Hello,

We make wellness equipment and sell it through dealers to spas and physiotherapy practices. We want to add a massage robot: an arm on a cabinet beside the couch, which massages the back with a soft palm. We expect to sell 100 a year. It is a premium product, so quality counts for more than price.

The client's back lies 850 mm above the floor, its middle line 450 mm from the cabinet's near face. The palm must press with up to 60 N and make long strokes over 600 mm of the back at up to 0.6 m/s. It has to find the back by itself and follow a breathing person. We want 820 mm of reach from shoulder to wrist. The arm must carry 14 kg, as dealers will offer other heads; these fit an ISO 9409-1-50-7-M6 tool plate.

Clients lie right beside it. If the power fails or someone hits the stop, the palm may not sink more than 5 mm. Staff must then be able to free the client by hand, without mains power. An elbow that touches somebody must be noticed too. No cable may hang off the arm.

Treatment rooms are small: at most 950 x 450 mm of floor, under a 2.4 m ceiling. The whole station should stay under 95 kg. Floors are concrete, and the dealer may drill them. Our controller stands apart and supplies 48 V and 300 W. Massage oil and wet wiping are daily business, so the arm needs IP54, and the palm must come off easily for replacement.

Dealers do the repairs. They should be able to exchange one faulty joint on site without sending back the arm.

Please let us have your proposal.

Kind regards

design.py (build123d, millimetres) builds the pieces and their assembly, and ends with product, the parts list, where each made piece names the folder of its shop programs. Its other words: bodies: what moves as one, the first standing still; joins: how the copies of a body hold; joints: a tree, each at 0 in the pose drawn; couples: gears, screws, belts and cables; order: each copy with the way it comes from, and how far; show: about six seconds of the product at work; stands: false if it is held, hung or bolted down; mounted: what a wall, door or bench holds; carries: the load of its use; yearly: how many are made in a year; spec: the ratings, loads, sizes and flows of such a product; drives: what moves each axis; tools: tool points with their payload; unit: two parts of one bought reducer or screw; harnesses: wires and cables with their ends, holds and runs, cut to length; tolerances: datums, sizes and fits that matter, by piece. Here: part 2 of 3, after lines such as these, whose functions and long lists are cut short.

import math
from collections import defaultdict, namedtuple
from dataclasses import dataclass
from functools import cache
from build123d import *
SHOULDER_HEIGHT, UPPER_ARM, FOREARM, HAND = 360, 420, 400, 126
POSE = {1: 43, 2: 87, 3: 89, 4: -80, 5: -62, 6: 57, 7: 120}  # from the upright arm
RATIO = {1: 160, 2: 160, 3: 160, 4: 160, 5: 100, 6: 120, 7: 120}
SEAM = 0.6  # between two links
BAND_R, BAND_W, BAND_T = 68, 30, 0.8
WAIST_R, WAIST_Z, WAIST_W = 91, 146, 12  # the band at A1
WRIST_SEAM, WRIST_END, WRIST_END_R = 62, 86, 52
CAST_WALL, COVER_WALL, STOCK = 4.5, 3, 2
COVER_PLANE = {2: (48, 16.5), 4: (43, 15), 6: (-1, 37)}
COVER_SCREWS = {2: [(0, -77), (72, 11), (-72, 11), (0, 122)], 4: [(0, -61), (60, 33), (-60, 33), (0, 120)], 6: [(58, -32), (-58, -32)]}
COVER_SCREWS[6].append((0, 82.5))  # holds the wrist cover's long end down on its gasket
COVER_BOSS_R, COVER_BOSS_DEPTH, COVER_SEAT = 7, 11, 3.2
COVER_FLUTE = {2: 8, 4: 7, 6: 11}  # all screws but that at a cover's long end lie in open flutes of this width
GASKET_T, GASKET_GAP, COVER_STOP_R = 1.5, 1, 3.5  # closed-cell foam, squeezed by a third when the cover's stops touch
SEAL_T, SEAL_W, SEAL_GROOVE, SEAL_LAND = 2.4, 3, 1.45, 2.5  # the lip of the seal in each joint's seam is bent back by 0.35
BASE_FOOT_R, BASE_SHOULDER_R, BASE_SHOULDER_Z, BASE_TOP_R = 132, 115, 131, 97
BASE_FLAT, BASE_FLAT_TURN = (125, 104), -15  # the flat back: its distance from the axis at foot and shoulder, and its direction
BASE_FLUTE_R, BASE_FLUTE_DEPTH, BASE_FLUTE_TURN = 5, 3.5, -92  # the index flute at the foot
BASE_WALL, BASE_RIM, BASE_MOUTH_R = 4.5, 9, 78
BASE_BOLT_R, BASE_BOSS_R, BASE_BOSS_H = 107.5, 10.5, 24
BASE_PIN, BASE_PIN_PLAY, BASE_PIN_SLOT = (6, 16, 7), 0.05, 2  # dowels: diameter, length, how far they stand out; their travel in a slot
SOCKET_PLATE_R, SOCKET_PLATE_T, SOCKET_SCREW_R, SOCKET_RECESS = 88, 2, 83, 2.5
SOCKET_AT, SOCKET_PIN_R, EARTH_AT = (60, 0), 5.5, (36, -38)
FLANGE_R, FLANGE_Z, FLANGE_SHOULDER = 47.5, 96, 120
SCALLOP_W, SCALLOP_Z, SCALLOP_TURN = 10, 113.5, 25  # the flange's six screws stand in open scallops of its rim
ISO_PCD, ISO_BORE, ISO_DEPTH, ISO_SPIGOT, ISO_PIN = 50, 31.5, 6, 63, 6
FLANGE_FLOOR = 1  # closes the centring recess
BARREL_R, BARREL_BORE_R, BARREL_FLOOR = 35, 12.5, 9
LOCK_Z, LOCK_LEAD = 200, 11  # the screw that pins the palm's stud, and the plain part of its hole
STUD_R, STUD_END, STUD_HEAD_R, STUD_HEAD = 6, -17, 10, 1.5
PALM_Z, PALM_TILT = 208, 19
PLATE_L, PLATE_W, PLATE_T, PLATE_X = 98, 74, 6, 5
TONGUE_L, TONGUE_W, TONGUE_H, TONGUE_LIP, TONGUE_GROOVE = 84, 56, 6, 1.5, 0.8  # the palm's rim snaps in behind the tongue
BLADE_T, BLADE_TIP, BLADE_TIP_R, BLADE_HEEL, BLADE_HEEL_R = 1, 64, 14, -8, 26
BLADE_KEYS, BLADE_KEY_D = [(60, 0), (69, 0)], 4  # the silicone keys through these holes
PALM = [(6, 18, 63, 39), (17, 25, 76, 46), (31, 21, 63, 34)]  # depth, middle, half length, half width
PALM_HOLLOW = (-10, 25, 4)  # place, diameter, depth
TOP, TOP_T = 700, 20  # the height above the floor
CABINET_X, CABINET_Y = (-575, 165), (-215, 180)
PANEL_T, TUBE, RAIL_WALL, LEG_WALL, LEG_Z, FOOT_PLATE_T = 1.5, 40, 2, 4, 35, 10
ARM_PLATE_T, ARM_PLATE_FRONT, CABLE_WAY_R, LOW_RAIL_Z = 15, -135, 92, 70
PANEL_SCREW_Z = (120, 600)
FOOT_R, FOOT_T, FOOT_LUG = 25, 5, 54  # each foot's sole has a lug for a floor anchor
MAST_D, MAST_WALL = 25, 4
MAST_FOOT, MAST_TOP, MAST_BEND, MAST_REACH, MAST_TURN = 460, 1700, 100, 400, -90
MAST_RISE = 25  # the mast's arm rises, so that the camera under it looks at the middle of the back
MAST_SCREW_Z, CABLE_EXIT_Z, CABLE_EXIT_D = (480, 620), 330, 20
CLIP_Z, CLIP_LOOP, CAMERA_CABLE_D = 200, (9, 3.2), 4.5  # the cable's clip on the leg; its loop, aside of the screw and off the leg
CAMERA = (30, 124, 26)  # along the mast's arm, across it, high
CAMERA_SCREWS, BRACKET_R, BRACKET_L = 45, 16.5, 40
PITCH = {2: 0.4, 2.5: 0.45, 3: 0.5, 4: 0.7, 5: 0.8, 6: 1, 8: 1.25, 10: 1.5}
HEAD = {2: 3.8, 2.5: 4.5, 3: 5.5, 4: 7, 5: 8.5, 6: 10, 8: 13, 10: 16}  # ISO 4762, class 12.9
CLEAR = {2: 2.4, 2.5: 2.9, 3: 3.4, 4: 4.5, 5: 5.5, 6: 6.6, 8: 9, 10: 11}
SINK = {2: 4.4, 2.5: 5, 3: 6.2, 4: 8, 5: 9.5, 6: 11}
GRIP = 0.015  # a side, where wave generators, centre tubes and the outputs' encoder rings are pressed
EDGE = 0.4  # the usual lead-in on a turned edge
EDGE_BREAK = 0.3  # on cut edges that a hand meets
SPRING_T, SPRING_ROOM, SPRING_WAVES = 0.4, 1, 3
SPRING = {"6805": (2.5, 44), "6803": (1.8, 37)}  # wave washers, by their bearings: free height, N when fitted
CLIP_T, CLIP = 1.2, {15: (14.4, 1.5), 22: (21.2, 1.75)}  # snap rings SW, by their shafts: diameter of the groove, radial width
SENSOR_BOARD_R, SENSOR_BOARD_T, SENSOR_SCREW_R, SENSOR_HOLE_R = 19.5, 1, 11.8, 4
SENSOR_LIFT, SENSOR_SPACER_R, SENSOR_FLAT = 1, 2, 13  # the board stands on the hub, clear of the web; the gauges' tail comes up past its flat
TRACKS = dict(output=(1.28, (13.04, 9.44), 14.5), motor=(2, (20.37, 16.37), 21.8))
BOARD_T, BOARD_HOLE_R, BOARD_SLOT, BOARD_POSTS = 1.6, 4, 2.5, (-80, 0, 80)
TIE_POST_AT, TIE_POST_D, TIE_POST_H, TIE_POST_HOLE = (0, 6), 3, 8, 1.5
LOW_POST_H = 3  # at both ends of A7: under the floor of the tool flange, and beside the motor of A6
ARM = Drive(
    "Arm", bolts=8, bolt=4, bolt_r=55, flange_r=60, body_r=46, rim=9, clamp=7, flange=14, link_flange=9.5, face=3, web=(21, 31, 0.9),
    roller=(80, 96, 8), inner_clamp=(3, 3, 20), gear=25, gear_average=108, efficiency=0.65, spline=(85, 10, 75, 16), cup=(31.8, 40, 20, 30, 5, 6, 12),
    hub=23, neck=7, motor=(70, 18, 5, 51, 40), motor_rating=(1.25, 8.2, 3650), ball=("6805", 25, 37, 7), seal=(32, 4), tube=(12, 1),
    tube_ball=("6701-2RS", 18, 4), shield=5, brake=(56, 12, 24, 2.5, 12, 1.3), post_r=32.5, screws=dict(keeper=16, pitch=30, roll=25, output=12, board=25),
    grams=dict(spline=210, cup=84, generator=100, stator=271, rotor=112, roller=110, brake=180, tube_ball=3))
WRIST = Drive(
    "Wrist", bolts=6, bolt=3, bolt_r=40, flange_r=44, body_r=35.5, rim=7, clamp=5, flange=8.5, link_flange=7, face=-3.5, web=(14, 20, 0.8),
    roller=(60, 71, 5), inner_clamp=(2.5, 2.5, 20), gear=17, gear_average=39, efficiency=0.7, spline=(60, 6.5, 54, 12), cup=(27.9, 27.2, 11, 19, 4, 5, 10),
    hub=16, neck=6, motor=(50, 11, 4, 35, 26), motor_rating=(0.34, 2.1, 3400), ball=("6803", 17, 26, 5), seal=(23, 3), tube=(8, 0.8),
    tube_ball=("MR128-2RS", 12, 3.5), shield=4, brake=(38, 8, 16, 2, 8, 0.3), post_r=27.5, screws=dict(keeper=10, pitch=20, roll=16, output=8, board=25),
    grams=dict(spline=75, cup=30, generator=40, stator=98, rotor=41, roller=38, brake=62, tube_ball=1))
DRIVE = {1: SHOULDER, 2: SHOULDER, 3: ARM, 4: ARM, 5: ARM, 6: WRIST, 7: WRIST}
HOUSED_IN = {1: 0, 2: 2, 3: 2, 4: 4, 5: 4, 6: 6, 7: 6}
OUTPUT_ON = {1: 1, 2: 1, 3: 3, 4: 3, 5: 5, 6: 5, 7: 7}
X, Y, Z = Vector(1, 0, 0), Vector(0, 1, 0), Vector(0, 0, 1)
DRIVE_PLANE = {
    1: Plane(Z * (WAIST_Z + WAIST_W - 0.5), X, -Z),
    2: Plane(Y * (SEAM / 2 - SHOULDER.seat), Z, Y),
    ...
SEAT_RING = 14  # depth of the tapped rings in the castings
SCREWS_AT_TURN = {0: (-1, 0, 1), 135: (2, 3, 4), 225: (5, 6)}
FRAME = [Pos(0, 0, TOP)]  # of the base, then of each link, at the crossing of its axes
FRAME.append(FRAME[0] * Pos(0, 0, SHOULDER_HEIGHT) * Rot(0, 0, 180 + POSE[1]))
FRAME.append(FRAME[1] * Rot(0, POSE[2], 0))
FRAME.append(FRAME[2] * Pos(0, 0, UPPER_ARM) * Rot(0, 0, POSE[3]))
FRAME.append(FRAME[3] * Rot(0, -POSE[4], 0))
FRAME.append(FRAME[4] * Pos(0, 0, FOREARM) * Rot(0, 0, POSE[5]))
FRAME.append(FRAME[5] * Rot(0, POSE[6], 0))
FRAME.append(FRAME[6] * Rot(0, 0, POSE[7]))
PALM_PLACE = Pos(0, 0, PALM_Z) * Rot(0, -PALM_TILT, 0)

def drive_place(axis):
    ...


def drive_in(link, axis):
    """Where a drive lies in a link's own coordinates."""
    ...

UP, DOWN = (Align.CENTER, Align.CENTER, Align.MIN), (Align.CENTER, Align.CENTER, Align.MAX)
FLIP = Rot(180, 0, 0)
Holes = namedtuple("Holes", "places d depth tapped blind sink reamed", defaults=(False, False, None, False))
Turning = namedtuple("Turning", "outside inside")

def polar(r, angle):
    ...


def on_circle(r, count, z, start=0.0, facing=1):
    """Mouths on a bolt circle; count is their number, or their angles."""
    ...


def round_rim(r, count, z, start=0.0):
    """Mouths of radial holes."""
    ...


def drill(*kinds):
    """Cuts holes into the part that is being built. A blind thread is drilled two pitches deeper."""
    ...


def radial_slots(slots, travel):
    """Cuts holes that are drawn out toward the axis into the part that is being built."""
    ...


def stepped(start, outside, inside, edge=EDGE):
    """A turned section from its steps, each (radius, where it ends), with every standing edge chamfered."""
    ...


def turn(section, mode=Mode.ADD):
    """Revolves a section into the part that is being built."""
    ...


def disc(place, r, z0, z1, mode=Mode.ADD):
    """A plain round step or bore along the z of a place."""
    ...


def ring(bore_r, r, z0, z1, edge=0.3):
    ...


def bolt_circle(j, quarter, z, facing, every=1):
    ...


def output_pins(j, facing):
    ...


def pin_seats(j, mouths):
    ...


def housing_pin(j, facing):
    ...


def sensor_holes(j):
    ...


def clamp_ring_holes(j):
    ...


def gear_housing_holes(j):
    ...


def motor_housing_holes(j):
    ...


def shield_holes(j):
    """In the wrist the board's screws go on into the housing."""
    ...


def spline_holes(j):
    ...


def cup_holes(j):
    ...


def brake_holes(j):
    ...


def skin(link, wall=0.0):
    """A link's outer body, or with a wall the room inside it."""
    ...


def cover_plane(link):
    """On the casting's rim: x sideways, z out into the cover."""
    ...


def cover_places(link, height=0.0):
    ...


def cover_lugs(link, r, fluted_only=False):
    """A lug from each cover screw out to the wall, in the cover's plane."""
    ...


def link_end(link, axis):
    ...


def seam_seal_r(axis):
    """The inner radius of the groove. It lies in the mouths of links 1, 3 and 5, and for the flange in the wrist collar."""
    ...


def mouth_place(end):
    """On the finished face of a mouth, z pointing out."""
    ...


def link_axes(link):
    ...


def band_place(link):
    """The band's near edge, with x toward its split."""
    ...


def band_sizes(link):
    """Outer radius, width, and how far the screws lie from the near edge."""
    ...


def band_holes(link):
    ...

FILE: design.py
@cache
def link_holes(link):
    holes = {}
    for axis in link_axes(link):
        j, end = DRIVE[axis], link_end(link, axis)
        if link == HOUSED_IN[axis] and axis % 2:
            h = Holes(bolt_circle(j, 1, j.seat, -1), j.bolt, 7 if j is WRIST else 9.6, tapped=True, blind=True)
        elif link == HOUSED_IN[axis]:
            h = Holes(bolt_circle(j, 2, j.seat + 13, 1), CLEAR[j.bolt], 13, sink=(SINK[j.bolt], 13 - j.link_flange))
        else:
            h = Holes(bolt_circle(j, 0, 0, 1), j.bolt, j.screws["output"] - j.rim + j.bolt + 1.6, tapped=True, blind=True)
        pins = pin_seats(j, housing_pin(j, -1) if link == HOUSED_IN[axis] else output_pins(j, 1))
        holes[axis], holes[axis, "dowel"] = (kind._replace(places=[end.place * p for p in kind.places]) for kind in (h, pins))
        if link == HOUSED_IN[axis] and axis in (1, 3, 5):
            reached = range(j.bolts) if axis == 1 else SCREWS_AT_TURN[0]
            holes[axis, "access"] = Holes([end.place * bolt_circle(j, 0, j.seat, -1)[k] for k in reached], HEAD[j.bolt] + 0.4, SEAT_RING)
    if link in COVER_PLANE:
        holes["cover"] = Holes(cover_places(link), 3, 7, tapped=True, blind=True)
    if link in (1, 2, 4):
        holes["band"] = Holes([band_place(link) * p for p in band_holes(link).places], 2.5, 8.5, tapped=True, blind=link == 1)
    if link == 0:
        holes["bolts"] = Holes(on_circle(BASE_BOLT_R, 4, 0, 45, -1), 10, 17.5, tapped=True, blind=True)
        holes["pins"] = Holes(on_circle(BASE_BOLT_R, 2, 0, 90, -1), BASE_PIN[0], BASE_RIM + 1, reamed=True)
        holes["plate"] = Holes(on_circle(SOCKET_SCREW_R, 4, SOCKET_RECESS, 20, -1), 3, BASE_RIM - SOCKET_RECESS + 1, tapped=True)
    return holes


BASE_FLUTE = Pos(*polar(BASE_FOOT_R - BASE_FLUTE_DEPTH + BASE_FLUTE_R, BASE_FLUTE_TURN))


def base_cone(wall=0.0):
    """The flared base with its flat back, or with a wall the room inside it. The wall thickens toward the top, from where it is fed."""
    top, low = WAIST_Z - 0.5 - SEAM - 1.7 * wall, BASE_RIM if wall else 0
    lean = math.degrees(math.atan2(BASE_FLAT[0] - BASE_FLAT[1] + 0.6 * wall, BASE_SHOULDER_Z))
    foot_r = BASE_FOOT_R - wall - low * (BASE_FOOT_R - BASE_SHOULDER_R) / BASE_SHOULDER_Z
    with BuildPart() as cone:
        with BuildSketch(Plane.XZ) as section:
            Polygon((0, low), (foot_r, low), (BASE_SHOULDER_R - 1.4 * wall, BASE_SHOULDER_Z - wall), (BASE_TOP_R - 0.7 * wall, top), (0, top), align=None)
            fillet(section.vertices().sort_by(Axis.X)[-2], 5)
        revolve(axis=Axis.Z)
        with Locations(Rot(0, 0, BASE_FLAT_TURN) * Pos(BASE_FLAT[0] - wall, 0, 0) * Rot(0, 90 - lean, 0)):
            Box(4 * BASE_FOOT_R, 2 * BASE_FOOT_R, 40, align=UP, mode=Mode.SUBTRACT)
    return cone.part


@cache
def link_body(link):
    """The casting's outside: the skin, and the necks that the bands cover."""
    with BuildPart() as body:
        add(skin(link) if link else base_cone())
        for end in (link_end(link, axis) for axis in link_axes(link)):
            if end.neck:
                disc(end.place, end.neck[0], *sorted((end.neck[1], end.mouth)))
    return body.part


@cache
def link_room(link):
    """The cored hollow, which leaves a sleeve for each drive and a boss for each screw."""
    with BuildPart() as room:
        add(skin(link, CAST_WALL) if link else base_cone(BASE_WALL))
        for end in (link_end(link, axis) for axis in link_axes(link)):
            disc(end.place, end.sleeve_r, *sorted((end.bores[-1][1], end.mouth + end.way)), Mode.SUBTRACT)
        if link in COVER_PLANE:
            extrude(cover_plane(link).offset(STOCK) * cover_lugs(link, COVER_BOSS_R), -STOCK - COVER_BOSS_DEPTH, mode=Mode.SUBTRACT)
        if link == 0:
            with BuildSketch():
                with PolarLocations(BASE_BOLT_R + BASE_BOSS_R, 4, 45):
                    SlotCenterToCenter(2 * BASE_BOSS_R, 2 * BASE_BOSS_R)
            extrude(amount=BASE_BOSS_H, mode=Mode.SUBTRACT)
            disc(BASE_FLUTE, BASE_FLUTE_R + BASE_WALL, 0, 30, Mode.SUBTRACT)
    return room.part


def make_link(link):
    """A sand casting, bored at each end for its drive. Link 0 is the base, link 6 the wrist housing.
    The edge of each pitch joint's seam is broken in machining, and drawn sharp"""
    with BuildPart() as casting:
        add(link_body(link))
        if link in COVER_PLANE:
            split(bisect_by=cover_plane(link), keep=Keep.BOTTOM)
        for end in (link_end(link, axis) for axis in link_axes(link)):
            for k, (r, floor) in enumerate(end.bores):
                through = k == len(end.bores) - 1
                disc(end.place, r, *sorted((floor - end.way * through, end.mouth + end.way)), Mode.SUBTRACT)
            with Locations(mouth_place(end)):  # lead-in
                Cone(end.bores[0][0] - 0.5, end.bores[0][0] + 1.5, 2, mode=Mode.SUBTRACT)
        for axis in link_axes(link) if link % 2 else ():
            groove = ring(seam_seal_r(axis), seam_seal_r(axis) + SEAL_W, -SEAL_GROOVE, 1, edge=0)
            add(mouth_place(link_end(link, axis)) * groove, mode=Mode.SUBTRACT)
        add(link_room(link), mode=Mode.SUBTRACT)
        if link == 0:
            disc(BASE_FLUTE, BASE_FLUTE_R, 0, 30, Mode.SUBTRACT)
            disc(Location(), BASE_MOUTH_R, 0, BASE_RIM + 1, Mode.SUBTRACT)
            disc(Location(), SOCKET_PLATE_R + 0.5, 0, SOCKET_RECESS, Mode.SUBTRACT)
        drill(*link_holes(link).values())
    return casting.part


def make_cover(link):
    """The dome beyond the cover plane, with a tube down to each screw. The tubes end in stops, which pass through the gasket."""
    with BuildPart() as room:
        add(skin(link, COVER_WALL))
        extrude(cover_plane(link) * cover_lugs(link, COVER_FLUTE[link] / 2 + 2.5), 100, mode=Mode.SUBTRACT)
    with BuildPart() as cover:
        add(skin(link))
        split(bisect_by=cover_plane(link).offset(GASKET_GAP), keep=Keep.TOP)
        add(room.part, mode=Mode.SUBTRACT)
        extrude(cover_plane(link).offset(GASKET_GAP + COVER_SEAT) * cover_lugs(link, COVER_FLUTE[link] / 2, fluted_only=True), 100, mode=Mode.SUBTRACT)
        with Locations(*cover_places(link)):
            Cylinder(COVER_STOP_R, GASKET_GAP + 0.5, align=UP)
        drill(Holes(cover_places(link, 100), CLEAR[3], 101, sink=(6.5, 100 - GASKET_GAP - COVER_SEAT)))
    return cover.part


@cache
def gasket_outline(link):
    """The casting's rim, flat."""
    plane = cover_plane(link)
    outer, inner = (plane.to_local_coords(skin(link, wall).intersect(Face.make_rect(600, 600, plane))[0]) for wall in (0.0, CAST_WALL))
    with BuildSketch() as opening:
        add(inner)
        add(cover_lugs(link, COVER_BOSS_R - 0.5), mode=Mode.SUBTRACT)
    with BuildSketch() as outline:
        add(outer)
        add(opening.sketch, mode=Mode.SUBTRACT)
        with Locations(*COVER_SCREWS[link]):
            Circle(COVER_STOP_R + 0.2, mode=Mode.SUBTRACT)
    return outline.sketch


def make_gasket(link):
    with BuildPart() as gasket:
        extrude(gasket_outline(link), GASKET_T, dir=Z)
    return gasket.part


BAND_OPENING = 0.8  # degrees between a band's ends


def make_band(link):
    """A strip that is sprung round the joint to cover its seam."""
    r, width, _ = band_sizes(link)
    with BuildPart() as band:
        with BuildSketch(Plane.XZ.rotated((0, 0, BAND_OPENING / 2))) as section:
            with Locations((r - BAND_T, 0)):
                Rectangle(BAND_T, width, align=Align.MIN)
            chamfer(section.vertices().group_by(Axis.X)[-1], EDGE_BREAK)
        revolve(axis=Axis.Z, revolution_arc=360 - BAND_OPENING)
        drill(band_holes(link))
    return band.part


def socket_plate_outline():
    with BuildSketch() as outline:
        Circle(SOCKET_PLATE_R)
        with PolarLocations(SOCKET_SCREW_R, 4, 20):
            Circle(CLEAR[3] / 2, mode=Mode.SUBTRACT)
        with Locations(SOCKET_AT):
            Circle(10.15, mode=Mode.SUBTRACT)
        with Locations(EARTH_AT):
            Circle(CLEAR[4] / 2, mode=Mode.SUBTRACT)
    return outline.sketch


def make_socket_plate():
    """Closes the base from below, and comes out through the cabinet to bare the first drive's board"""
    with BuildPart() as plate:
        extrude(socket_plate_outline(), SOCKET_PLATE_T)
    return plate.part


def make_socket():
    """M23 socket with an M20 x 1.5 panel thread; its mouth looks down."""
    with BuildPart() as socket:
        Cylinder(10, 8, align=UP)
        with BuildSketch():
            RegularPolygon(12.5, 6, major_radius=False)
        extrude(amount=-4)
        disc(Location(), 11.5, -22, -4)
        disc(Location(), 9.5, -22, -10, Mode.SUBTRACT)
        with Locations((0, 0, -10)), PolarLocations(SOCKET_PIN_R, 8):
            Cylinder(0.5, 9, align=DOWN)
        disc(Location(), 1, -20, -10)  # earth
    return socket.part


def make_nut(d, across, high):
    with BuildPart() as nut:
        with BuildSketch():
            RegularPolygon(across / 2, 6, major_radius=False)
            Circle(d / 2, mode=Mode.SUBTRACT)
        extrude(amount=high)
    return nut.part


# ================================================================ flange and tool
def collar_section():
    neck_r, top = link_end(6, 7).neck[0], FLANGE_Z - SEAM
    return Turning([(WRIST_END_R - 0.5, WRIST_END), (WRIST_END_R - 0.5, WRIST_END + 4), (FLANGE_R + 0.5, top)],
                   stepped(WRIST_END, [], [(neck_r + 0.05, top - SEAL_GROOVE), (seam_seal_r(7) + SEAL_W, top)], 0.2).inside)


def make_wrist_collar():
    """The dark ring between wrist and flange."""
    with BuildPart() as collar:
        turn(collar_section())
    return collar.part


def flange_section():
    face, floor = DRIVE_PLANE[7].origin.Z, HAND - ISO_DEPTH
    ceiling = floor - FLANGE_FLOOR
    inside = [(WRIST.flange_r + EDGE, face - WRIST.rim), (WRIST.flange_r, face), (WRIST.roller[0] / 2 + 1.5, face - WRIST.face + 0.5), (SENSOR_BOARD_R + 0.5, ceiling)]
    section = stepped(FLANGE_Z, [(FLANGE_R, FLANGE_SHOULDER), (ISO_SPIGOT / 2 - 0.01, HAND)], inside)
    recess = [(0, floor), (ISO_BORE / 2, floor), (ISO_BORE / 2, HAND - EDGE), (ISO_BORE / 2 + EDGE, HAND)]
    return section._replace(inside=section.inside[:-2] + [inside[-1], (0, ceiling)] + recess)


def flange_holes():
    at, thick = drive_in(7, 7), SCALLOP_Z - DRIVE_PLANE[7].origin.Z
    return dict(
        tool=Holes(on_circle(ISO_PCD / 2, range(45, 360, 45), HAND), 6, 8, tapped=True, blind=True),
        pin=Holes(on_circle(ISO_PCD / 2, 1, HAND), ISO_PIN, 6, blind=True, reamed=True),
        screw=Holes([at * p for p in on_circle(WRIST.bolt_r, WRIST.bolts, -thick, SCALLOP_TURN, -1)], CLEAR[4], thick),
        dowel=pin_seats(WRIST, [at * p for p in output_pins(WRIST, 1)]))


def make_tool_flange():
    """ISO 9409-1-50-7-M6. It is bolted on the face of A7's output and closes the wrist: the recess has a floor, and the tool's holes are blind."""
    with BuildPart() as flange:
        turn(flange_section())
        with BuildSketch(Plane.XY.offset(SCALLOP_Z)):
            for screw in (Vector(p.position.X, p.position.Y) for p in flange_holes()["screw"].places):
                SlotCenterPoint(screw + screw.normalized() * SCALLOP_W, screw, SCALLOP_W)
        extrude(amount=HAND - SCALLOP_Z, mode=Mode.SUBTRACT)
        drill(*flange_holes().values())
    return flange.part


def barrel_section():
    top = math.ceil(PALM_Z + BARREL_R * math.tan(math.radians(PALM_TILT))) + 1
    return stepped(FLANGE_SHOULDER + 0.5, [(BARREL_R, top)], [(ISO_SPIGOT / 2 + 0.015, HAND), (BARREL_BORE_R, top)])


PLATE_SCREWS = [(23, 0), (0, 18), (-23, 0), (0, -18)]


def barrel_holes():
    top = barrel_section().outside[-1][1]
    return dict(
        flange=Holes(on_circle(ISO_PCD / 2, 4, top, 45), CLEAR[6], top - HAND, sink=(SINK[6], top - HAND - BARREL_FLOOR)),
        pin=Holes(on_circle(ISO_PCD / 2, 1, HAND, 0, -1), ISO_PIN + 0.05, 7, blind=True, reamed=True),
        lead=Holes(round_rim(BARREL_R, 1, LOCK_Z), CLEAR[6], LOCK_LEAD, blind=True),
        lock=Holes(round_rim(BARREL_R - LOCK_LEAD, 1, LOCK_Z), 6, BARREL_R - LOCK_LEAD - BARREL_BORE_R + 0.5, tapped=True),
        plate=Holes([PALM_PLACE * Pos(x, y) for x, y in PLATE_SCREWS], 4, 7.5, tapped=True, blind=True))


def make_barrel():
    """Centred on the flange's 63 mm spigot, and cut on the slant for the palm."""
    with BuildPart() as barrel:
        turn(barrel_section())
        split(bisect_by=Plane(PALM_PLACE), keep=Keep.BOTTOM)
        drill(*barrel_holes().values())
    return barrel.part


BLADE_Z = PLATE_T + TONGUE_H
KEY_R, KEY_H = 3.8, 2  # the heads of the plate's screws stand so far out of it, and key the blade against sliding and turning
STUD_SECTION = stepped(STUD_END, [(STUD_R - 0.1, BLADE_Z + BLADE_T), (STUD_HEAD_R, BLADE_Z + BLADE_T + STUD_HEAD)], [])
STUD_HOLE = Holes([PALM_PLACE.inverse() * p for p in round_rim(11, 1, LOCK_Z)], CLEAR[6], 17)


def make_palm_stud():
    """Reaches from the blade through the plate into the barrel, where one screw pins it"""
    with BuildPart() as stud:
        turn(STUD_SECTION._replace(inside=[(0, STUD_END), (0, STUD_SECTION.outside[-1][1])]))
        with Locations(*STUD_HOLE.places):
            Cylinder(STUD_HOLE.d / 2, 2 * STUD_HOLE.depth, mode=Mode.SUBTRACT)
    return stud.part


def plate_holes():
    return dict(screw=Holes([Pos(x, y, BLADE_Z) for x, y in PLATE_SCREWS], CLEAR[4], BLADE_Z, sink=(SINK[4], 4 - KEY_H)),
                stud=Holes([Pos(0, 0, BLADE_Z)], 2 * STUD_R + 0.2, BLADE_Z))


def tongue():
    neck = TONGUE_H - TONGUE_LIP
    with BuildPart() as boss:
        for z, high, inset in ((PLATE_T, neck, TONGUE_GROOVE), (PLATE_T + neck, TONGUE_LIP, 0)):
            with BuildSketch(Plane.XY.offset(z)), Locations((PLATE_X, 0)):
                SlotOverall(TONGUE_L - 2 * inset, TONGUE_W - 2 * inset)
            extrude(amount=high)
    return boss.part


def make_backing_plate():
    with BuildPart() as plate:
        with BuildSketch(), Locations((PLATE_X, 0)):
            SlotOverall(PLATE_L, PLATE_W)
        extrude(amount=PLATE_T)
        fillet(plate.edges().group_by(Axis.Z)[0], 3)
        add(tongue())
        drill(*plate_holes().values())
    return plate.part


def blade_outline():
    c, s = polar(1, math.degrees(math.acos((BLADE_HEEL_R - BLADE_TIP_R) / (BLADE_TIP - BLADE_HEEL))))
    heel, tip = (BLADE_HEEL + BLADE_HEEL_R * c, BLADE_HEEL_R * s), (BLADE_TIP + BLADE_TIP_R * c, BLADE_TIP_R * s)
    with BuildSketch() as outline:
        with BuildLine():
            ThreePointArc(heel, (BLADE_HEEL - BLADE_HEEL_R, 0), (heel[0], -heel[1]))
            Line((heel[0], -heel[1]), (tip[0], -tip[1]))
            ThreePointArc((tip[0], -tip[1]), (BLADE_TIP + BLADE_TIP_R, 0), tip)
            Line(tip, heel)
        make_face()
        with Locations(*BLADE_KEYS):
            Circle(BLADE_KEY_D / 2, mode=Mode.SUBTRACT)
        with Locations(*PLATE_SCREWS):
            Circle(KEY_R, mode=Mode.SUBTRACT)
        Circle(STUD_R, mode=Mode.SUBTRACT)
    return outline.sketch


def make_palm_blade():
    """The spring leaf that carries the palm's tip: 60 N on its very end give 330 MPa where it leaves the tongue. Its edges are tumbled round"""
    with BuildPart() as blade:
        extrude(Pos(0, 0, BLADE_Z) * blade_outline(), BLADE_T, dir=Z)
    return blade.part


def palm_body():
    with BuildPart() as body:
        for depth, middle, length, width in PALM:
            with BuildSketch(Plane.XY.offset(depth)), Locations((middle, 0)):
                Ellipse(length, width)
        loft()
        at, across, deep = PALM_HOLLOW
        r = (across ** 2 / 4 + deep ** 2) / (2 * deep)
        with Locations((at, 0, PALM[-1][0] - deep + r)):
            Sphere(r, mode=Mode.SUBTRACT)
        add(tongue(), mode=Mode.SUBTRACT)
        with Locations(*plate_holes()["screw"].places):
            Cylinder(KEY_R, KEY_H + 0.2, align=UP, mode=Mode.SUBTRACT)
    return body.part


def make_palm():
    """Silicone of 6 Shore A, moulded over the blade and its stud."""
    with BuildPart() as palm:
        add(palm_body())
        add([make_palm_blade(), make_palm_stud()], mode=Mode.SUBTRACT)
        disc(Location(), STUD_R, BLADE_Z, BLADE_Z + BLADE_T, Mode.SUBTRACT)
    return palm.part


# ================================================================ cabinet and mast
LEG_X = (CABINET_X[0] + PANEL_T + TUBE / 2, CABINET_X[1] - PANEL_T - TUBE / 2)
LEG_Y = (CABINET_Y[0] + PANEL_T + TUBE / 2, CABINET_Y[1] - PANEL_T - TUBE / 2)
MIDDLE_X, MIDDLE_Y = sum(CABINET_X) / 2, sum(CABINET_Y) / 2
FRAME_TOP = TOP - TOP_T
LONG_RAIL, CROSS_RAIL = LEG_X[1] - LEG_X[0] - TUBE, LEG_Y[1] - LEG_Y[0] - TUBE
TOP_SCREW_Y = (-40, 40)  # close together, so that the wood can move
# The mast stands in the back leg. Screws through two walls draw it into their corner, as into a vee.
MAST_AT = tuple(middle - TUBE / 2 + LEG_WALL + MAST_D / 2 for middle in (LEG_X[1], LEG_Y[1]))
MAST_SCREW_ANGLES = (180, 270)


def square_tube(wall, z0, z1):
    with BuildSketch(Plane.XY.offset(z0)) as section:
        RectangleRounded(TUBE, TUBE, 1.5 * wall)
        RectangleRounded(TUBE - 2 * wall, TUBE - 2 * wall, 0.5 * wall, mode=Mode.SUBTRACT)
    extrude(section.sketch, z1 - z0)


def leg_holes(mast=False):
    """The panels lie on the faces toward +x and +y."""
    holes = dict(panels=Holes([p for z in PANEL_SCREW_Z for p in round_rim(TUBE / 2, (0, 90), z)], 4, LEG_WALL, tapped=True))
    if mast:
        corner = Pos(MAST_AT[0] - LEG_X[1], MAST_AT[1] - LEG_Y[1])
        holes["mast"] = Holes([corner * p for z in MAST_SCREW_Z for p in round_rim(MAST_D / 2 + LEG_WALL, MAST_SCREW_ANGLES, z)], 6.4, LEG_WALL)
        holes["cable"] = Holes(round_rim(TUBE / 2, (180,), CABLE_EXIT_Z), CABLE_EXIT_D, LEG_WALL)
        holes["clip"] = Holes(round_rim(TUBE / 2, (180,), CLIP_Z), 4, LEG_WALL, tapped=True)
    return holes


def make_leg(mast=False):
    with BuildPart() as leg:
        square_tube(LEG_WALL, LEG_Z, FRAME_TOP)
        drill(*leg_holes(mast).values())
    return leg.part


def make_long_rail():
    with BuildPart() as rail:
        square_tube(RAIL_WALL, -LONG_RAIL / 2, LONG_RAIL / 2)
    return rail.part


def cross_rail_holes():
    """For the wood screws, and below them for their heads."""
    return [Holes([p for z in TOP_SCREW_Y for p in round_rim(TUBE / 2, (angle,), z)], d, RAIL_WALL) for angle, d in ((90, 5.5), (270, 11))]


def make_cross_rail():
    with BuildPart() as rail:
        square_tube(RAIL_WALL, -CROSS_RAIL / 2, CROSS_RAIL / 2)
        drill(*cross_rail_holes())
    return rail.part


def foot_plate_outline():
    with BuildSketch() as outline:
        RectangleRounded(TUBE, TUBE, 1.5 * LEG_WALL)
    return outline.sketch


FOOT_THREAD = Holes([Pos(0, 0, FOOT_PLATE_T)], 10, FOOT_PLATE_T, tapped=True)


def make_foot_plate():
    with BuildPart() as plate:
        extrude(foot_plate_outline(), FOOT_PLATE_T)
        drill(FOOT_THREAD)
    return plate.part


def make_levelling_foot():
    """Its stem turns in the sole."""
    with BuildPart() as foot:
        with BuildSketch():
            SlotCenterPoint((FOOT_LUG / 2, 0), (0, 0), 2 * FOOT_R)
            with Locations((FOOT_LUG, 0)):
                Circle(CLEAR[10] / 2, mode=Mode.SUBTRACT)
        extrude(amount=FOOT_T)
        with BuildSketch(Plane.XY.offset(FOOT_T)):
            RegularPolygon(8.5, 6, major_radius=False)
        extrude(amount=14 - FOOT_T)
        disc(Location(), 5, 14, 54)
    return foot.part


def arm_plate_outline():
    with BuildSketch() as outline:
        with Locations((ARM_PLATE_FRONT, MIDDLE_Y)):
            RectangleRounded(LEG_X[1] - TUBE / 2 - ARM_PLATE_FRONT, CROSS_RAIL, 8, align=(Align.MIN, Align.CENTER))
        Circle(CABLE_WAY_R, mode=Mode.SUBTRACT)
    return outline.sketch


ARM_PLATE_HOLES = Holes(on_circle(BASE_BOLT_R, 4, 0, 45, -1), CLEAR[10], ARM_PLATE_T)
ARM_PLATE_PINS = Holes(on_circle(BASE_BOLT_R, 2, ARM_PLATE_T), BASE_PIN[0], ARM_PLATE_T, reamed=True)


def make_arm_plate():
    with BuildPart() as plate:
        extrude(arm_plate_outline(), ARM_PLATE_T)
        drill(ARM_PLATE_HOLES, ARM_PLATE_PINS)
    return plate.part


RISER_R = BASE_FOOT_R - 12
RISER_SECTION = stepped(0, [(RISER_R, TOP_T)], [(CABLE_WAY_R, TOP_T)])
# The dowels are pressed into the arm plate and into the base. Of each pair one finds a round hole in the riser, the other a slot that points at it.
RISER_PINS = on_circle(BASE_BOLT_R, 2, TOP_T, 90) + on_circle(BASE_BOLT_R, 2, 0, 0, -1)
RISER_HOLES = dict(bolts=Holes(on_circle(BASE_BOLT_R, 4, TOP_T, 45), CLEAR[10], TOP_T),
                   pins=Holes(RISER_PINS[::2], BASE_PIN[0] + BASE_PIN_PLAY, BASE_PIN[2] + 1, blind=True, reamed=True))
RISER_SLOTS = RISER_HOLES["pins"]._replace(places=RISER_PINS[1::2])


def make_riser():
    """Carries the base through the wood, which takes no load. The socket plate passes its bore"""
    with BuildPart() as riser:
        turn(RISER_SECTION)
        drill(*RISER_HOLES.values())
        radial_slots(RISER_SLOTS, BASE_PIN_SLOT)
    return riser.part


TOP_SIZE = (CABINET_X[1] - CABINET_X[0] - 2 * PANEL_T - 1, CABINET_Y[1] - CABINET_Y[0], TOP_T - 0.5)
TOP_PILOTS = Holes([Pos(x, MIDDLE_Y + y, 0) * FLIP for x in LEG_X for y in TOP_SCREW_Y], 2.8, 15.5, blind=True)
TOP_OPENINGS = [((0, 0), RISER_R + 4), (MAST_AT, MAST_D / 2 + 1.5)]


def make_cabinet_top():
    """Glued up from oak strips."""
    with BuildPart() as top:
        with BuildSketch():
            with Locations((MIDDLE_X, MIDDLE_Y)):
                RectangleRounded(*TOP_SIZE[:2], 2)
            for at, r in TOP_OPENINGS:
                with Locations(at):
                    Circle(r, mode=Mode.SUBTRACT)
        extrude(amount=TOP_SIZE[2])
        drill(TOP_PILOTS)
    return top.part


def panel_outline(end):
    """The end panels rise flush with the wood; the long ones stop under it."""
    span = LEG_Y[1] - LEG_Y[0] if end else LEG_X[1] - LEG_X[0]
    with BuildSketch() as outline:
        with Locations((0, LEG_Z)):
            RectangleRounded(span + TUBE + (2 * PANEL_T if end else -1), (TOP if end else FRAME_TOP) - 0.5 - LEG_Z, 2, align=(Align.CENTER, Align.MIN))
        with Locations(*[(x, z) for x in (-span / 2, span / 2) for z in PANEL_SCREW_Z]):
            Circle(2.5, mode=Mode.SUBTRACT)
    return outline.sketch


def make_panel(end):
    with BuildPart() as panel:
        extrude(panel_outline(end), PANEL_T)
        chamfer([edge for side in panel.faces().filter_by(Plane.XY) for edge in side.outer_wire().edges()], EDGE_BREAK)
    return panel.part


MAST_TANGENT = MAST_BEND * math.tan(math.radians(90 - MAST_RISE) / 2)  # from the corner to each end of the bend
MAST_END = Rot(0, 0, MAST_TURN) * Pos(0, 0, MAST_TOP) * Rot(0, -MAST_RISE, 0) * Pos(MAST_REACH, 0, 0)  # x along the mast's arm
MAST_HOLES = [Holes([p for z in MAST_SCREW_Z for p in round_rim(MAST_D / 2 + 0.5, MAST_SCREW_ANGLES, z)], 6, MAST_WALL + 1.5, tapped=True),
              Holes([MAST_END * Pos(-BRACKET_L / 2, 0, MAST_D / 2 + 0.5)], 4, MAST_WALL + 1.5, tapped=True)]

def make_mast():
    out, up = polar(MAST_REACH, MAST_RISE)
    with BuildPart() as mast:
        with BuildLine(Plane.XZ.rotated((0, 0, MAST_TURN))):
            FilletPolyline((0, MAST_FOOT), (0, MAST_TOP), (out, MAST_TOP + up), radius=MAST_BEND)
        with BuildSketch(Plane.XY.offset(MAST_FOOT)):
            Circle(MAST_D / 2)
            Circle(MAST_D / 2 - MAST_WALL, mode=Mode.SUBTRACT)
        sweep()
        drill(*MAST_HOLES)
    return mast.part


def make_mast_bush():
    """Guards the camera's cable from the mast's lower edge"""
    with BuildPart() as bush:
        turn(stepped(-2, [(MAST_D / 2 - 1.5, 0), (MAST_D / 2 - MAST_WALL - 0.1, 10)], [(7, 10)]))
    return bush.part


def make_grommet():
    r = CABLE_EXIT_D / 2
    with BuildPart() as grommet:
        turn(stepped(-LEG_WALL - 2, [(r + 0.8, -LEG_WALL), (r, 0), (r + 2.5, 2)], [(r - 2.5, 2)]))
    return grommet.part


def make_cable_clip():
    aside, off = CLIP_LOOP
    loop = Pos(0, aside, off) * Rot(0, 90, 0)
    with BuildPart() as clip:
        with Locations((0, aside)):
            Box(10, aside + 5, 2, align=(Align.CENTER, Align.MAX, Align.MIN))
        disc(loop, off, -5, 5)
        disc(loop, CAMERA_CABLE_D / 2 - 0.05, -5, 5, Mode.SUBTRACT)
        Hole(CLEAR[4] / 2)
    return clip.part


CAMERA_HOLES = Holes([Pos(CAMERA[0] / 2 + 1, y, CAMERA[2] / 2) for y in (-CAMERA_SCREWS / 2, CAMERA_SCREWS / 2)], 4, 6)


def make_camera_bracket():
    """A sleeve on the mast's end, with a roof under which the camera hangs"""
    with BuildPart() as bracket:
        with BuildSketch(Plane.YZ):
            RectangleRounded(2 * BRACKET_R, 2 * BRACKET_R, 11)
        extrude(amount=-BRACKET_L)
        with BuildSketch(Plane.XY.offset(CAMERA[2] / 2)), Locations((CAMERA[0] / 2 - 5, 0)):
            RectangleRounded(CAMERA[0] + 12, CAMERA_SCREWS + 15, 8)
        extrude(amount=BRACKET_R - CAMERA[2] / 2)
        disc(Rot(0, -90, 0), MAST_D / 2 + 0.1, 0, BRACKET_L, Mode.SUBTRACT)
        drill(Holes([Pos(-BRACKET_L / 2, 0, BRACKET_R)], CLEAR[4], 6),
              Holes([Pos(0, 0, BRACKET_R - CAMERA[2] / 2) * p for p in CAMERA_HOLES.places], CLEAR[4], 5))
    return bracket.part


def make_camera():
    with BuildPart() as camera:
        with BuildSketch(), Locations((CAMERA[0] / 2 + 1, 0)):
            RectangleRounded(*CAMERA[:2], 12)
        extrude(amount=CAMERA[2] / 2, both=True)
        lenses = [Pos(CAMERA[0] / 2 + 1, y, -CAMERA[2] / 2) * FLIP for y in (-47, -12, 12, 47)]
        drill(CAMERA_HOLES, Holes(lenses, 12, 1))
    return camera.part


# ================================================================ where every copy goes, and in what order
LINKS = ["stand", "link 1", "link 2", "link 3", "link 4", "link 5", "wrist", "flange"]
CASTINGS = ["Base", "Link 1", "Link 2", "Link 3", "Link 4", "Link 5", "Wrist housing"]
COVERS = {2: "Shoulder", 4: "Elbow", 6: "Wrist"}
WHITE, BRIGHT = "#f1f0ea paint", "aluminium"

PLACES, PIECES, JOINS, ORDER, PARTS = defaultdict(list), {}, [], [], defaultdict(dict)
BODIES = {name: [] for name in LINKS + [f"rotor {axis}" for axis in DRIVE]}


def made(material, finish=BRIGHT, holes=(), **more):
    return {"material": material, "finish": finish, **threads(holes), **more}


def bought(name, material, finish, grams, **more):
    return {"bought": name, "material": material, "finish": finish, "grams": grams, **more}


def threads(holes):
    found = [{"male": False, "d": h.d, "pitch": PITCH[h.d], "from": p.position, "to": (p * Pos(0, 0, -h.depth)).position}
             for h in holes if h.tapped for p in h.places]
    return {"threads": found} if found else {}


def place(piece, entry, at, body):
    """Sets a copy down and gives its name."""
    PIECES[piece] = entry if "bought" in entry else {"folder": piece.lower().replace(" ", "_"), **entry}
    PLACES[piece].append(at)
    BODIES[body].append(f"{piece}-{len(PLACES[piece])}")
    return BODIES[body][-1]


def copies(piece, shape):
    return [at * shape for at in PLACES[piece]]


def way(at, direction=Z):
    return (at * Pos(direction)).position - at.position


def put(names, direction, travel):
    return {"put": [names] if isinstance(names, str) else list(names), "from": direction, "travel": travel}


def seats(at, holes):
    """Where the heads of the screws in these holes bear."""
    return [at * p * Pos(0, 0, -holes.sink[1] if holes.sink else 0) for p in holes.places]


def screws(d, length, places, body, kind="Cap", travel=0):
    """Sets screws down and gives their steps: one for each direction."""
    entry = {"bought": f"{'ISO4762' if kind == 'Cap' else 'ISO7380'} M{d}x{length}"}
    steps = {}
    for at in places:
        step = steps.setdefault(tuple(round(v, 3) for v in way(at)), put([], way(at), length + travel + 5))
        step["put"].append(place(f"{kind} screw M{d}x{length}", entry, at, body))
    return list(steps.values())


def dowels(d, length, out, mouths, holder, body):
    """Presses dowels into a piece until they stand so far out of it, and gives the step."""
    pins = [place(f"Dowel {d}x{length}", {"bought": f"ISO2338 {d}x{length}"}, at * Pos(0, 0, out - length), body) for at in mouths]
    JOINS.extend([pin, holder, "press"] for pin in pins)
    return put(pins, way(mouths[0]), length + 25)


def gauged_face(j):
    return Rot(0, 0, 180 / j.bolts) * Pos(0, 0, j.face) * FLIP


def build_drive(axis):
    """One cartridge, built on the bench."""
    j, at, part = DRIVE[axis], drive_place(axis), PARTS[axis]
    fixed, out, rotor, rear = LINKS[HOUSED_IN[axis]], LINKS[OUTPUT_ON[axis]], f"rotor {axis}", way(at)
    wide = "Wrist" if j is WRIST else "Main"  # the two larger sizes share the shaft's bearings, the encoder rings, the drive board and small parts
    geared = "Forearm" if axis == 5 else j.name

    def add_part(key, entry, body, family=j.name, shift=Location()):
        part[key] = place(f"{family} {key}".strip().capitalize(), entry, at * shift, body)
        return part[key]

    def bearing(key, name, grams, z, inner_body, outer_body, family):
        return [add_part(f"{key} {side}", bought(name, "bearing steel", "steel", share * grams) if grams else {"bought": name}, body, family, Pos(0, 0, z))
                for side, body, share in (("inner", inner_body, 0.3), ("outer", outer_body, 0.7))]

    gear = f"strain wave reducer, cup component set {j.gear}, {RATIO[axis]} to 1, cup for {j.bolts} M{j.cup[5]}, hollow wave generator, bore {j.hub} H6 with a flat"
    motor = f"frameless torque motor {j.motor[0]} x {j.motor[1]}, bore {j.motor[4]}, {j.motor_rating[0]} N m at {j.motor_rating[1]} A, 48 V, {j.motor_rating[2]} rpm"
    brake = f"slim spring-applied brake {j.brake[5]} N m, opens at 48 V, held open at 24 V 1.5 W, hub bore {j.hub} with a flat, {j.brake[0]} x {j.brake[1]}"
    on_sensor = gauged_face(j)

    add_part("gear housing", made("aluminium 6061-T6"), fixed)
    add_part("motor housing", made("aluminium 6061-T6"), fixed)
    add_part("end shield", made("aluminium 6061-T6"), fixed)
    add_part("clamp ring", made("aluminium 7075-T6"), fixed)
    add_part("torque sensor", made("aluminium 7075-T6"), out)
    add_part("inner clamp", made("stainless steel 304", "stainless steel"), out)
    add_part("cup pilot", made("aluminium 7075-T6"), out)
    add_part("centre tube", made("stainless steel 304", "stainless steel"), out)
    add_part("motor shaft", made("alloy steel 42CrMo4", "steel"), rotor)
    add_part("circular spline", bought(gear, "ductile iron", "grey steel", j.grams["spline"]), fixed, geared)
    add_part("flexspline", bought(gear, "alloy steel", "bright steel", j.grams["cup"]), out, geared)
    add_part("wave generator", bought(gear, "bearing steel", "steel", j.grams["generator"]), rotor, geared)
    add_part("stator", bought(motor, "silicon steel and potted copper", "copper", j.grams["stator"]), fixed)
    add_part("rotor", bought(motor, "steel ring with neodymium magnets", "nickel", j.grams["rotor"]), rotor)
    add_part("brake", bought(brake, "mild steel S235", "zinc steel", 0.85 * j.grams["brake"]), fixed)
    add_part("brake disc", bought(brake, "steel with linings", "blackened steel", 0.15 * j.grams["brake"]), rotor)
    add_part("output seal", bought(f"lip seal {2 * j.lip_r:.0f} x {2 * j.throat_r:.0f} x 3", "rubber NBR", "black rubber", 3), fixed,
             shift=Pos(0, 0, j.clamp_z + 1))
    add_part("shaft seal", bought(f"shaft seal {j.ball[1]} x {j.seal[0]} x {j.seal[1]}", "rubber FKM", "black rubber", 1.5), fixed, wide,
             Pos(0, 0, j.spring_z - 0.2) * FLIP)
    leads = shield_holes(j)["leads"]
    add_part("lead bush", bought(f"insulating bush {leads.d} x {j.shield}", "PA6", "white plastic", 0.1), fixed, wide, leads.places[0])
    add_part("tube liner", bought(f"thin-wall guard sleeve {j.tube[0] - 2 * j.tube[1]:g} x 0.15, cut to length", "PA12", "white plastic", 0.4), out)
    free, newtons = SPRING[j.ball[0]]
    washer = f"bearing preload wave washer {j.seal[0]} x {j.ball[2]} x {SPRING_T}, {SPRING_WAVES} waves, free height {free}, {newtons} N at {SPRING_ROOM} mm"
    add_part("wave spring", bought(washer, "spring steel", "blackened steel", 0.3 if j is WRIST else 0.8, flexible=True), fixed, wide, Pos(0, 0, j.spring_z))
    from_arm = Pos(0, 0, 0 if j is WRIST else j.brake_end - ARM.brake_end)
    clip = bought(f"shaft snap ring SW {2 * j.end_r:g} x {CLIP_T}, a circlip without lugs", "spring steel", "blackened steel", 0.7 if j is WRIST else 1.1, flexible=True)
    add_part("snap ring", clip, rotor, wide, from_arm)
    for key, bore, grams, body in (("motor", f"{2 * j.end_r:g}", 15, rotor), ("output", f"{j.tube[0] - 2 * GRIP:g} H6", 7, out)):
        pole, _, r = TRACKS[key]
        name = f"magnetic nonius encoder ring {2 * r:g} x {bore}, 32 and 31 pole pairs, poles {pole} wide, on a carrier with a stop"
        add_part(f"{key} encoder ring", bought(name, "steel with a magnet layer", "blackened steel", grams), body, wide, from_arm)
    add_part("drive board", made("FR4", "green"), fixed, wide, Pos(0, 0, j.board_z))
    add_part("gauge foil", bought(f"strain gauge foil for size {j.gear}, two full bridges of 1 kOhm, with a 6-way flat tail", "polyimide", "#c8781e plastic", 0.6), out)
    add_part("sensor board", made("FR4", "green"), out, "", on_sensor * Pos(0, 0, SENSOR_LIFT))
    lifts = [place("Sensor spacer", bought("solder-on spacer 2.2 x 4 x 1", "tinned brass", "tin", 0.1), at * p, out) for p in sensor_holes(j)["board"].places]
    key, high = ("tie post", TIE_POST_H) if axis < 7 else ("low tie post", LOW_POST_H)
    post = bought(f"solder turret {TIE_POST_D} x {high}, pin 1.4", "tinned brass", "tin", 0.06 * high)
    part["front post"] = add_part(key, post, out, "", on_sensor * Pos(*TIE_POST_AT, SENSOR_LIFT + SENSOR_BOARD_T))
    part["rear post"] = add_part(key, post, fixed, "", Pos(*TIE_POST_AT, j.board_z + BOARD_T))
    roller = bearing("roller bearing", "crossed roller bearing {} x {} x {}".format(*j.roller), j.grams["roller"], j.roller_z, out, fixed, j.name)
    front, back = (bearing("motor bearing", f"BEARING {j.ball[0]}", 0, z, rotor, fixed, wide) for z in (j.ball_z, j.rear_ball_z))
    steady = bearing("tube bearing", "thin ball bearing {1}, {0} x {2} x {3}".format(j.tube[0], *j.tube_ball), j.grams["tube_ball"],
                     j.shaft_end - j.tube_ball[2], out, rotor, wide)
    gap = round(j.board_z - j.brake_z)
    spacers = [place(f"Spacer {gap}", bought(f"spacer sleeve 2.7 x 5 x {gap}", "aluminium", BRIGHT, 1), at * p, fixed) for p in shield_holes(j)["board"].places]

    can, sensor, shaft, tube = part["motor housing"], part["torque sensor"], part["motor shaft"], part["centre tube"]
    pressed = [(part["output seal"], part["clamp ring"]), (part["shaft seal"], can), (front[0], shaft), (back[0], shaft),
               (part["wave generator"], shaft), (tube, part["cup pilot"]), (part["output encoder ring"], tube)]
    bonded = [(part["stator"], can), (part["rotor"], shaft), (steady[1], shaft), (part["motor encoder ring"], shaft), (part["gauge foil"], sensor),
              (part["lead bush"], part["end shield"]), (part["tube liner"], tube)]
    on_board = [put(lifts, rear, 10), put(part["front post"], -rear, 10)]
    soldered = [(name, part["sensor board"]) for step in on_board for name in step["put"]] + [(part["rear post"], part["drive board"])]
    JOINS.extend([*pair, how] for pairs, how in ((pressed, "press"), (bonded, "glue"), (soldered, "solder")) for pair in pairs)
    JOINS.append([part["snap ring"], shaft, "snap"])

    board_seats = [at * p * Pos(0, 0, SENSOR_LIFT + SENSOR_BOARD_T) for p in sensor_holes(j)["board"].places]
    ORDER.extend([
        {"group": f"A{axis} seal ring", "steps": [{"put": [part["clamp ring"]]}, put(part["output seal"], -rear, 10)]},
        {"group": f"A{axis} output", "steps": [
            {"put": [sensor]}, put(part["gauge foil"], -rear, 15), put(f"@A{axis} seal ring", rear, 30), put(roller, rear, 20),
            put(part["inner clamp"], rear, 10), *screws(*j.inner_clamp[1:], seats(at, sensor_holes(j)["clamp"]), out),
            put(part["cup pilot"], rear, 35), put(part["flexspline"], rear, 35), *screws(*j.cup[5:], seats(at, cup_holes(j)), out, travel=35),
            put(tube, rear, 55)]},
        {"group": f"A{axis} rotor", "steps": [{"put": [shaft]}, put(part["rotor"], -rear, 60), put(front, -rear, 35)]},
        {"group": f"A{axis} motor", "steps": [
            {"put": [can]}, put(part["stator"], rear, 50), put(part["wave spring"], rear, 50), put(f"@A{axis} rotor", rear, 70),
            put(part["end shield"], rear, 45), *screws(2.5, 8, seats(at, shield_holes(j)["rim"]), fixed), put(part["lead bush"], rear, 10),
            put(back, rear, 35), put([part["brake"], part["brake disc"]], rear, 35), *screws(*j.brake[3:5], seats(at, brake_holes(j)), fixed),
            put(part["snap ring"], rear, 10), put(part["shaft seal"], -rear, 30), put(part["wave generator"], -rear, 20)]},
        {"group": f"A{axis} sensor board", "steps": [{"put": [part["sensor board"]]}, *on_board]},
        {"group": f"A{axis} drive board", "steps": [{"put": [part["drive board"]]}, put(part["rear post"], rear, 10)]},
        # The round cup slips into the circular spline first, in sight from behind. The wave generator goes in last, on its motor,
        # while the shaft is turned slowly with the brake fed; an even drag over a turn shows that the teeth mesh on centre.
        {"group": f"A{axis} drive", "steps": [
            {"put": [part["gear housing"]]}, put(part["circular spline"], -rear, 40), *screws(j.bolt, j.spline[3], seats(at, spline_holes(j)), fixed, travel=20),
            put(f"@A{axis} output", -rear, 120), *screws(j.keeper, j.screws["keeper"], seats(at, gear_housing_holes(j)["keeper"]), fixed),
            put(f"@A{axis} motor", rear, 95), *screws(2.5, 8, seats(at, motor_housing_holes(j)["flange"]), fixed, travel=30),
            put(steady, rear, 15), put(part["motor encoder ring"], rear, 15), put(part["output encoder ring"], rear, 10), put(part["tube liner"], rear, 120),
            put(spacers, rear, 30), put(f"@A{axis} drive board", rear, 15),
            *screws(2.5, j.screws["board"], [at * p for p in on_circle(j.post_r, BOARD_POSTS, j.board_z + BOARD_T)], fixed),
            put(f"@A{axis} sensor board", -rear, 15), *screws(2, 6, board_seats, out)]}])


def output_screws(axis, holes=None, travel=30):
    """They pull links 1, 3 and 5 against the output faces. At 4 kN on each M5 and 2.5 kN on each M4 the cast threads bear 36 MPa,
    and the faces stay shut up to 1100 N m of tilt at A1 and A2, and 550 at A3 to A5."""
    j = DRIVE[axis]
    places = seats(drive_place(axis), sensor_holes(j)["output"])
    return screws(j.bolt, j.screws["output"], [places[k] for k in holes or range(j.bolts)], LINKS[OUTPUT_ON[axis]], travel=travel)


def mount_drive(axis, link):
    """The steps that set a cartridge into the link below it. The arm parts again at any joint, at one bolt circle and its plugs.
    The boards of A2, A4 and A6 lie under the covers; those of A3, A5 and A7 come out with their cartridges.
    Their brake plugs are reached under the same covers: fed there, a dead joint turns by hand until its screws show."""
    j, at = DRIVE[axis], drive_place(axis)
    if axis % 2:
        return [put(f"@A{axis} drive", -way(at), 150), *screws(j.bolt, j.screws["roll"], seats(at, clamp_ring_holes(j)["roll"]), LINKS[link], travel=20)]
    return [put(f"@A{axis} drive", way(at), 60), *output_screws(axis)]


def roll_joint(axis):
    """The steps that join two castings by A1, A3 or A5, on the bench. The output screws go in from behind: at A1 through the base's open foot,
    at A3 and A5 through the cover's opening, which bares three access holes to a straight driver of 350 mm. With its brake fed,
    the joint is then turned twice toward the far end of its travel: five more screws go in there, and ride to their places with the output."""
    at, sense = drive_place(axis), 1 if POSE[axis] > 0 else -1
    steps = [*mount_drive(axis, axis - 1), put(f"@sealed {LINKS[axis]}", -way(at), 40)]
    if axis == 1:
        return steps + output_screws(axis)
    for angle, holes in SCREWS_AT_TURN.items():
        turned = {"turn": {"at": at.position, "axis": way(at), "angle": sense * angle}} if angle else {}
        steps += [step | turned for step in output_screws(axis, [-sense * k for k in holes], travel=300)]
    return steps


def seal_seam(axis, holder, mouth, body):
    """The step that sticks a seam's ring into its groove."""
    bore = 2 * seam_seal_r(axis)
    entry = bought(f"axial rotary lip seal {bore:g} x {bore + 2 * SEAL_W:g} x {SEAL_T}, PTFE-coated, lip load 0.05 N a mm", "rubber FKM", "dark grey rubber", round(bore / 50, 1))
    seal = place(f"{DRIVE[axis].name if axis < 7 else 'Flange'} seam seal", entry, mouth * Pos(0, 0, -SEAL_GROOVE), body)
    JOINS.append([seal, holder, "glue"])
    return put(seal, way(mouth), 10)


def pinned(link, casting):
    """The steps that press the dowels for its drives into a casting."""
    return [dowels(*DRIVE[axis].pin, DRIVE[axis].pin_out, seats(FRAME[link], link_holes(link)[axis, "dowel"]), casting, LINKS[link]) for axis in link_axes(link)]


def build_cabinet():
    stand, steel, frame = LINKS[0], made("mild steel S235", WHITE), []
    corners = [(LEG_X[1], LEG_Y[1], 0), (LEG_X[0], LEG_Y[1], 90), (LEG_X[0], LEG_Y[0], 180), (LEG_X[1], LEG_Y[0], 270)]
    legs = {(x, y): place("Leg" if a else "Mast leg", steel, Pos(x, y) * Rot(0, 0, a), stand) for x, y, a in corners}
    heights = (LOW_RAIL_Z, FRAME_TOP - TUBE / 2)
    rails = {(y, z): place("Long rail", steel, Pos(MIDDLE_X, y, z) * Rot(0, 90, 0), stand) for y in LEG_Y for z in heights}
    crosses = {(x, z): place("Cross rail", steel, Pos(x, MIDDLE_Y, z) * Rot(90, 0, 0), stand) for x in LEG_X for z in heights}
    plate = place("Arm plate", steel, Pos(0, 0, FRAME_TOP - ARM_PLATE_T), stand)
    soles = {at: place("Foot plate", steel, Pos(*at, LEG_Z - FOOT_PLATE_T), stand) for at in legs}
    welds = [(rail, legs[x, y]) for (y, _), rail in rails.items() for x in LEG_X] + [(rail, legs[x, y]) for (x, _), rail in crosses.items() for y in LEG_Y]
    welds += [(soles[at], legs[at]) for at in legs] + [(plate, rails[y, heights[1]]) for y in LEG_Y] + [(plate, crosses[LEG_X[1], heights[1]])]
    JOINS.extend([*pair, "weld"] for pair in welds)  # MAG fillets
    frame += [{"put": [legs[LEG_X[1], LEG_Y[1]]]}, put([rails[LEG_Y[1], z] for z in heights], -X, 30), put(legs[LEG_X[0], LEG_Y[1]], -X, 30),
              put(crosses.values(), -Y, 30), put([legs[x, LEG_Y[0]] for x in LEG_X], -Y, 30), put([rails[LEG_Y[0], z] for z in heights], -Y, 60),
              put(plate, Z, 40), put(soles.values(), -Z, 20)]
    foot = bought("bolt-down levelling foot M10 x 40, sole 50 with an anchor lug, 800 kg", "steel", "zinc steel", 220,
                  threads=[{"male": True, "d": 10, "pitch": 1.5, "from": [0, 0, 14], "to": [0, 0, 54]}])
    feet = {at: Pos(*at) * Rot(0, 0, 0 if at[0] > MIDDLE_X else 180) for at in legs}  # the lugs stand out under the end panels, where a drill reaches
    for k, at in enumerate(legs, 1):
        nut = place("Foot nut", {"bought": "ISO4035 M10"}, Pos(*at, LEG_Z - FOOT_PLATE_T) * FLIP, stand)
        ORDER.append({"group": f"foot {k}", "steps": [{"put": [place("Levelling foot", foot, feet[at], stand)]}, put(nut, Z, 40)]})
        frame.append(put(f"@foot {k}", -Z, 35))
    wood_screw = bought("pan-head wood screw 4 x 16", "steel", "zinc steel", 1.5,
                        threads=[{"male": True, "d": 4, "pitch": -1.8, "from": [0, 0, 0], "to": [0, 0, -16]}])
    riser = place("Riser", made("aluminium 6061-T6"), Pos(0, 0, FRAME_TOP), stand)
    ORDER.extend([
        {"group": "frame", "steps": frame}, {"put": ["@frame"]},
        put(place("Cabinet top", made("oak", "oak"), Pos(0, 0, FRAME_TOP), stand), Z, 40),
        put([place("Wood screw", wood_screw, Pos(0, 0, FRAME_TOP - RAIL_WALL) * p, stand) for p in TOP_PILOTS.places], -Z, 65),
        dowels(*BASE_PIN, seats(Pos(0, 0, FRAME_TOP - ARM_PLATE_T), ARM_PLATE_PINS), plate, stand), put(riser, Z, 40)])


def build_arm():
    stand, cast = LINKS[0], made("aluminium A356", WHITE)
    for axis in DRIVE:
        build_drive(axis)
    under = FRAME[0] * Pos(0, 0, SOCKET_RECESS - SOCKET_PLATE_T)
    socket = "M23 panel socket, 8 pins of 8 A and earth, 150 V, with its nut"
    castings = [place(name, cast, FRAME[link], LINKS[link]) for link, name in enumerate(CASTINGS)]
    for link in (1, 3, 5):
        seals = [seal_seam(axis, castings[link], FRAME[link] * mouth_place(link_end(link, axis)), LINKS[link]) for axis in link_axes(link)]
        ORDER.append({"group": f"sealed {LINKS[link]}", "steps": [{"put": [castings[link]]}, *pinned(link, castings[link]), *seals]})
    panel_thread = {"d": 20, "pitch": 1.5, "from": [0, 0, 0]}
    ORDER.extend([
        {"group": "socket plate", "steps": [
            {"put": [place("Socket plate", made("aluminium 5052-H32"), under, stand)]},
            put(place("Socket", bought(socket, "brass", "nickel", 55, threads=[{"male": True, "to": [0, 0, 8], **panel_thread}]),
                      under * Pos(*SOCKET_AT), stand), -Z, 15),
            put(place("Socket nut", bought("lock nut M20 x 1.5", "brass", "nickel", 6, threads=[{"male": False, "to": [0, 0, 3], **panel_thread}]),
                      under * Pos(*SOCKET_AT, SOCKET_PLATE_T), stand), Z, 15),
            *screws(4, 12, [under * Pos(*EARTH_AT) * FLIP], stand),
            put(place("Earth nut", {"bought": "ISO4032 M4"}, under * Pos(*EARTH_AT, SOCKET_PLATE_T), stand), Z, 15),
            put(place("Earth lock nut", {"bought": "ISO10511 M4"}, under * Pos(*EARTH_AT, SOCKET_PLATE_T + 4), stand), Z, 15)]},  # on the wire's ring
        {"group": "base", "steps": [
            {"put": [castings[0]]}, *pinned(0, castings[0]), *roll_joint(1),
            dowels(*BASE_PIN, seats(FRAME[0], link_holes(0)["pins"]), castings[0], stand), put("@socket plate", -Z, 30),
            *screws(3, 6, [FRAME[0] * p * Pos(0, 0, SOCKET_PLATE_T) for p in link_holes(0)["plate"].places], stand, "Button")]},
        put("@base", Z, 60), *screws(10, 50, seats(Pos(0, 0, FRAME_TOP - ARM_PLATE_T), ARM_PLATE_HOLES), stand)])
    for link in (2, 4, 6):
        j, body = DRIVE[link], LINKS[link]
        aside = [{"put": [castings[link]]}, *pinned(link, castings[link]), *(roll_joint(link + 1) if link < 6 else [])]
        ORDER.extend([*mount_drive(link, link - 1), {"group": f"pinned {body}", "steps": aside}, put(f"@pinned {body}", way(drive_place(link)), 130),
                      *screws(j.bolt, j.screws["pitch"], seats(FRAME[link], link_holes(link)[link]), body)])
    ORDER.extend(mount_drive(7, 6))
    for link, name in COVERS.items():
        rim = FRAME[link] * cover_plane(link).location
        gasket = place(f"{name} gasket", made("foam", "dark grey rubber"), rim * Pos(0, 0, (GASKET_GAP - GASKET_T) / 2), LINKS[link])
        ORDER.extend([put(gasket, way(rim), 90), put(place(f"{name} cover", made("PA12", WHITE), FRAME[link], LINKS[link]), way(rim), 100),
                      *screws(3, 10, [FRAME[link] * p for p in cover_places(link, GASKET_GAP + COVER_SEAT)], LINKS[link], travel=40)])
    for link, name in ((1, "Waist band"), (2, "Arm band"), (4, "Arm band")):
        at = FRAME[link] * band_place(link)
        band = place(name, made("aluminium 5052-H32", "brushed aluminium", flexible=True), at, LINKS[link])
        ORDER.extend([{"put": [band], "in_place": "opened"}, *screws(2.5, 6, seats(at, band_holes(link)), LINKS[link], "Button")])


def build_tool():
    hand, out, palm_at = LINKS[7], way(FRAME[7]), FRAME[7] * PALM_PLACE
    collar = place("Wrist collar", made("aluminium 6061-T6", "#3a3835 paint"), FRAME[6], LINKS[6])
    flange = place("Tool flange", made("aluminium 7075-T6", "polished aluminium"), FRAME[7], hand)
    barrel = place("Barrel", made("aluminium 6061-T6", "#161413 paint"), FRAME[7], hand)
    pin = place("Dowel 6x12", {"bought": "ISO2338 6x12"}, FRAME[7] * flange_holes()["pin"].places[0] * Pos(0, 0, -6), hand)
    lock = place("Palm lock screw", {"bought": "ISO7380 M6x40", "finish": "stainless steel"}, FRAME[7] * barrel_holes()["lead"].places[0], hand)
    stud = place("Palm stud", made("stainless steel 304", "stainless steel"), palm_at, hand)
    plate = place("Backing plate", made("acetal (POM)", "white plastic"), palm_at, hand)
    blade = place("Palm blade", made("stainless spring steel 301", "stainless steel"), palm_at, hand)
    palm = place("Palm", made("silicone", "#c98f66 plastic"), palm_at, hand)
    JOINS.extend([[collar, f"{CASTINGS[6]}-1", "glue"], [pin, flange, "press"], [stud, blade, "weld"], [palm, blade, "overmould"],
                  [palm, stud, "overmould"], [palm, plate, "snap"]])
    ORDER.extend([
        put(collar, out, 45), {**seal_seam(7, collar, FRAME[6] * Pos(0, 0, FLANGE_Z - SEAM), LINKS[6]), "travel": 30},
        {"group": "pinned flange", "steps": [{"put": [flange]}, dowels(*WRIST.pin, WRIST.pin_out, seats(FRAME[7], flange_holes()["dowel"]), flange, hand)]},
        put("@pinned flange", out, 40), *screws(4, 10, seats(FRAME[7], flange_holes()["screw"]), hand),
        put(pin, out, 15), put(barrel, out, 25), *screws(6, 16, seats(FRAME[7], barrel_holes()["flange"]), hand, travel=80),
        put(plate, way(palm_at), 20), *screws(4, 16, seats(palm_at, plate_holes()["screw"]), hand),
        {"group": "palm", "steps": [{"put": [blade]}, put(stud, way(palm_at), 35),
                                    put(palm, way(palm_at), 30)]},  # the silicone is not put on but moulded round the two
        put("@palm", way(palm_at), 35), put(lock, way(FRAME[7], X), 45)])
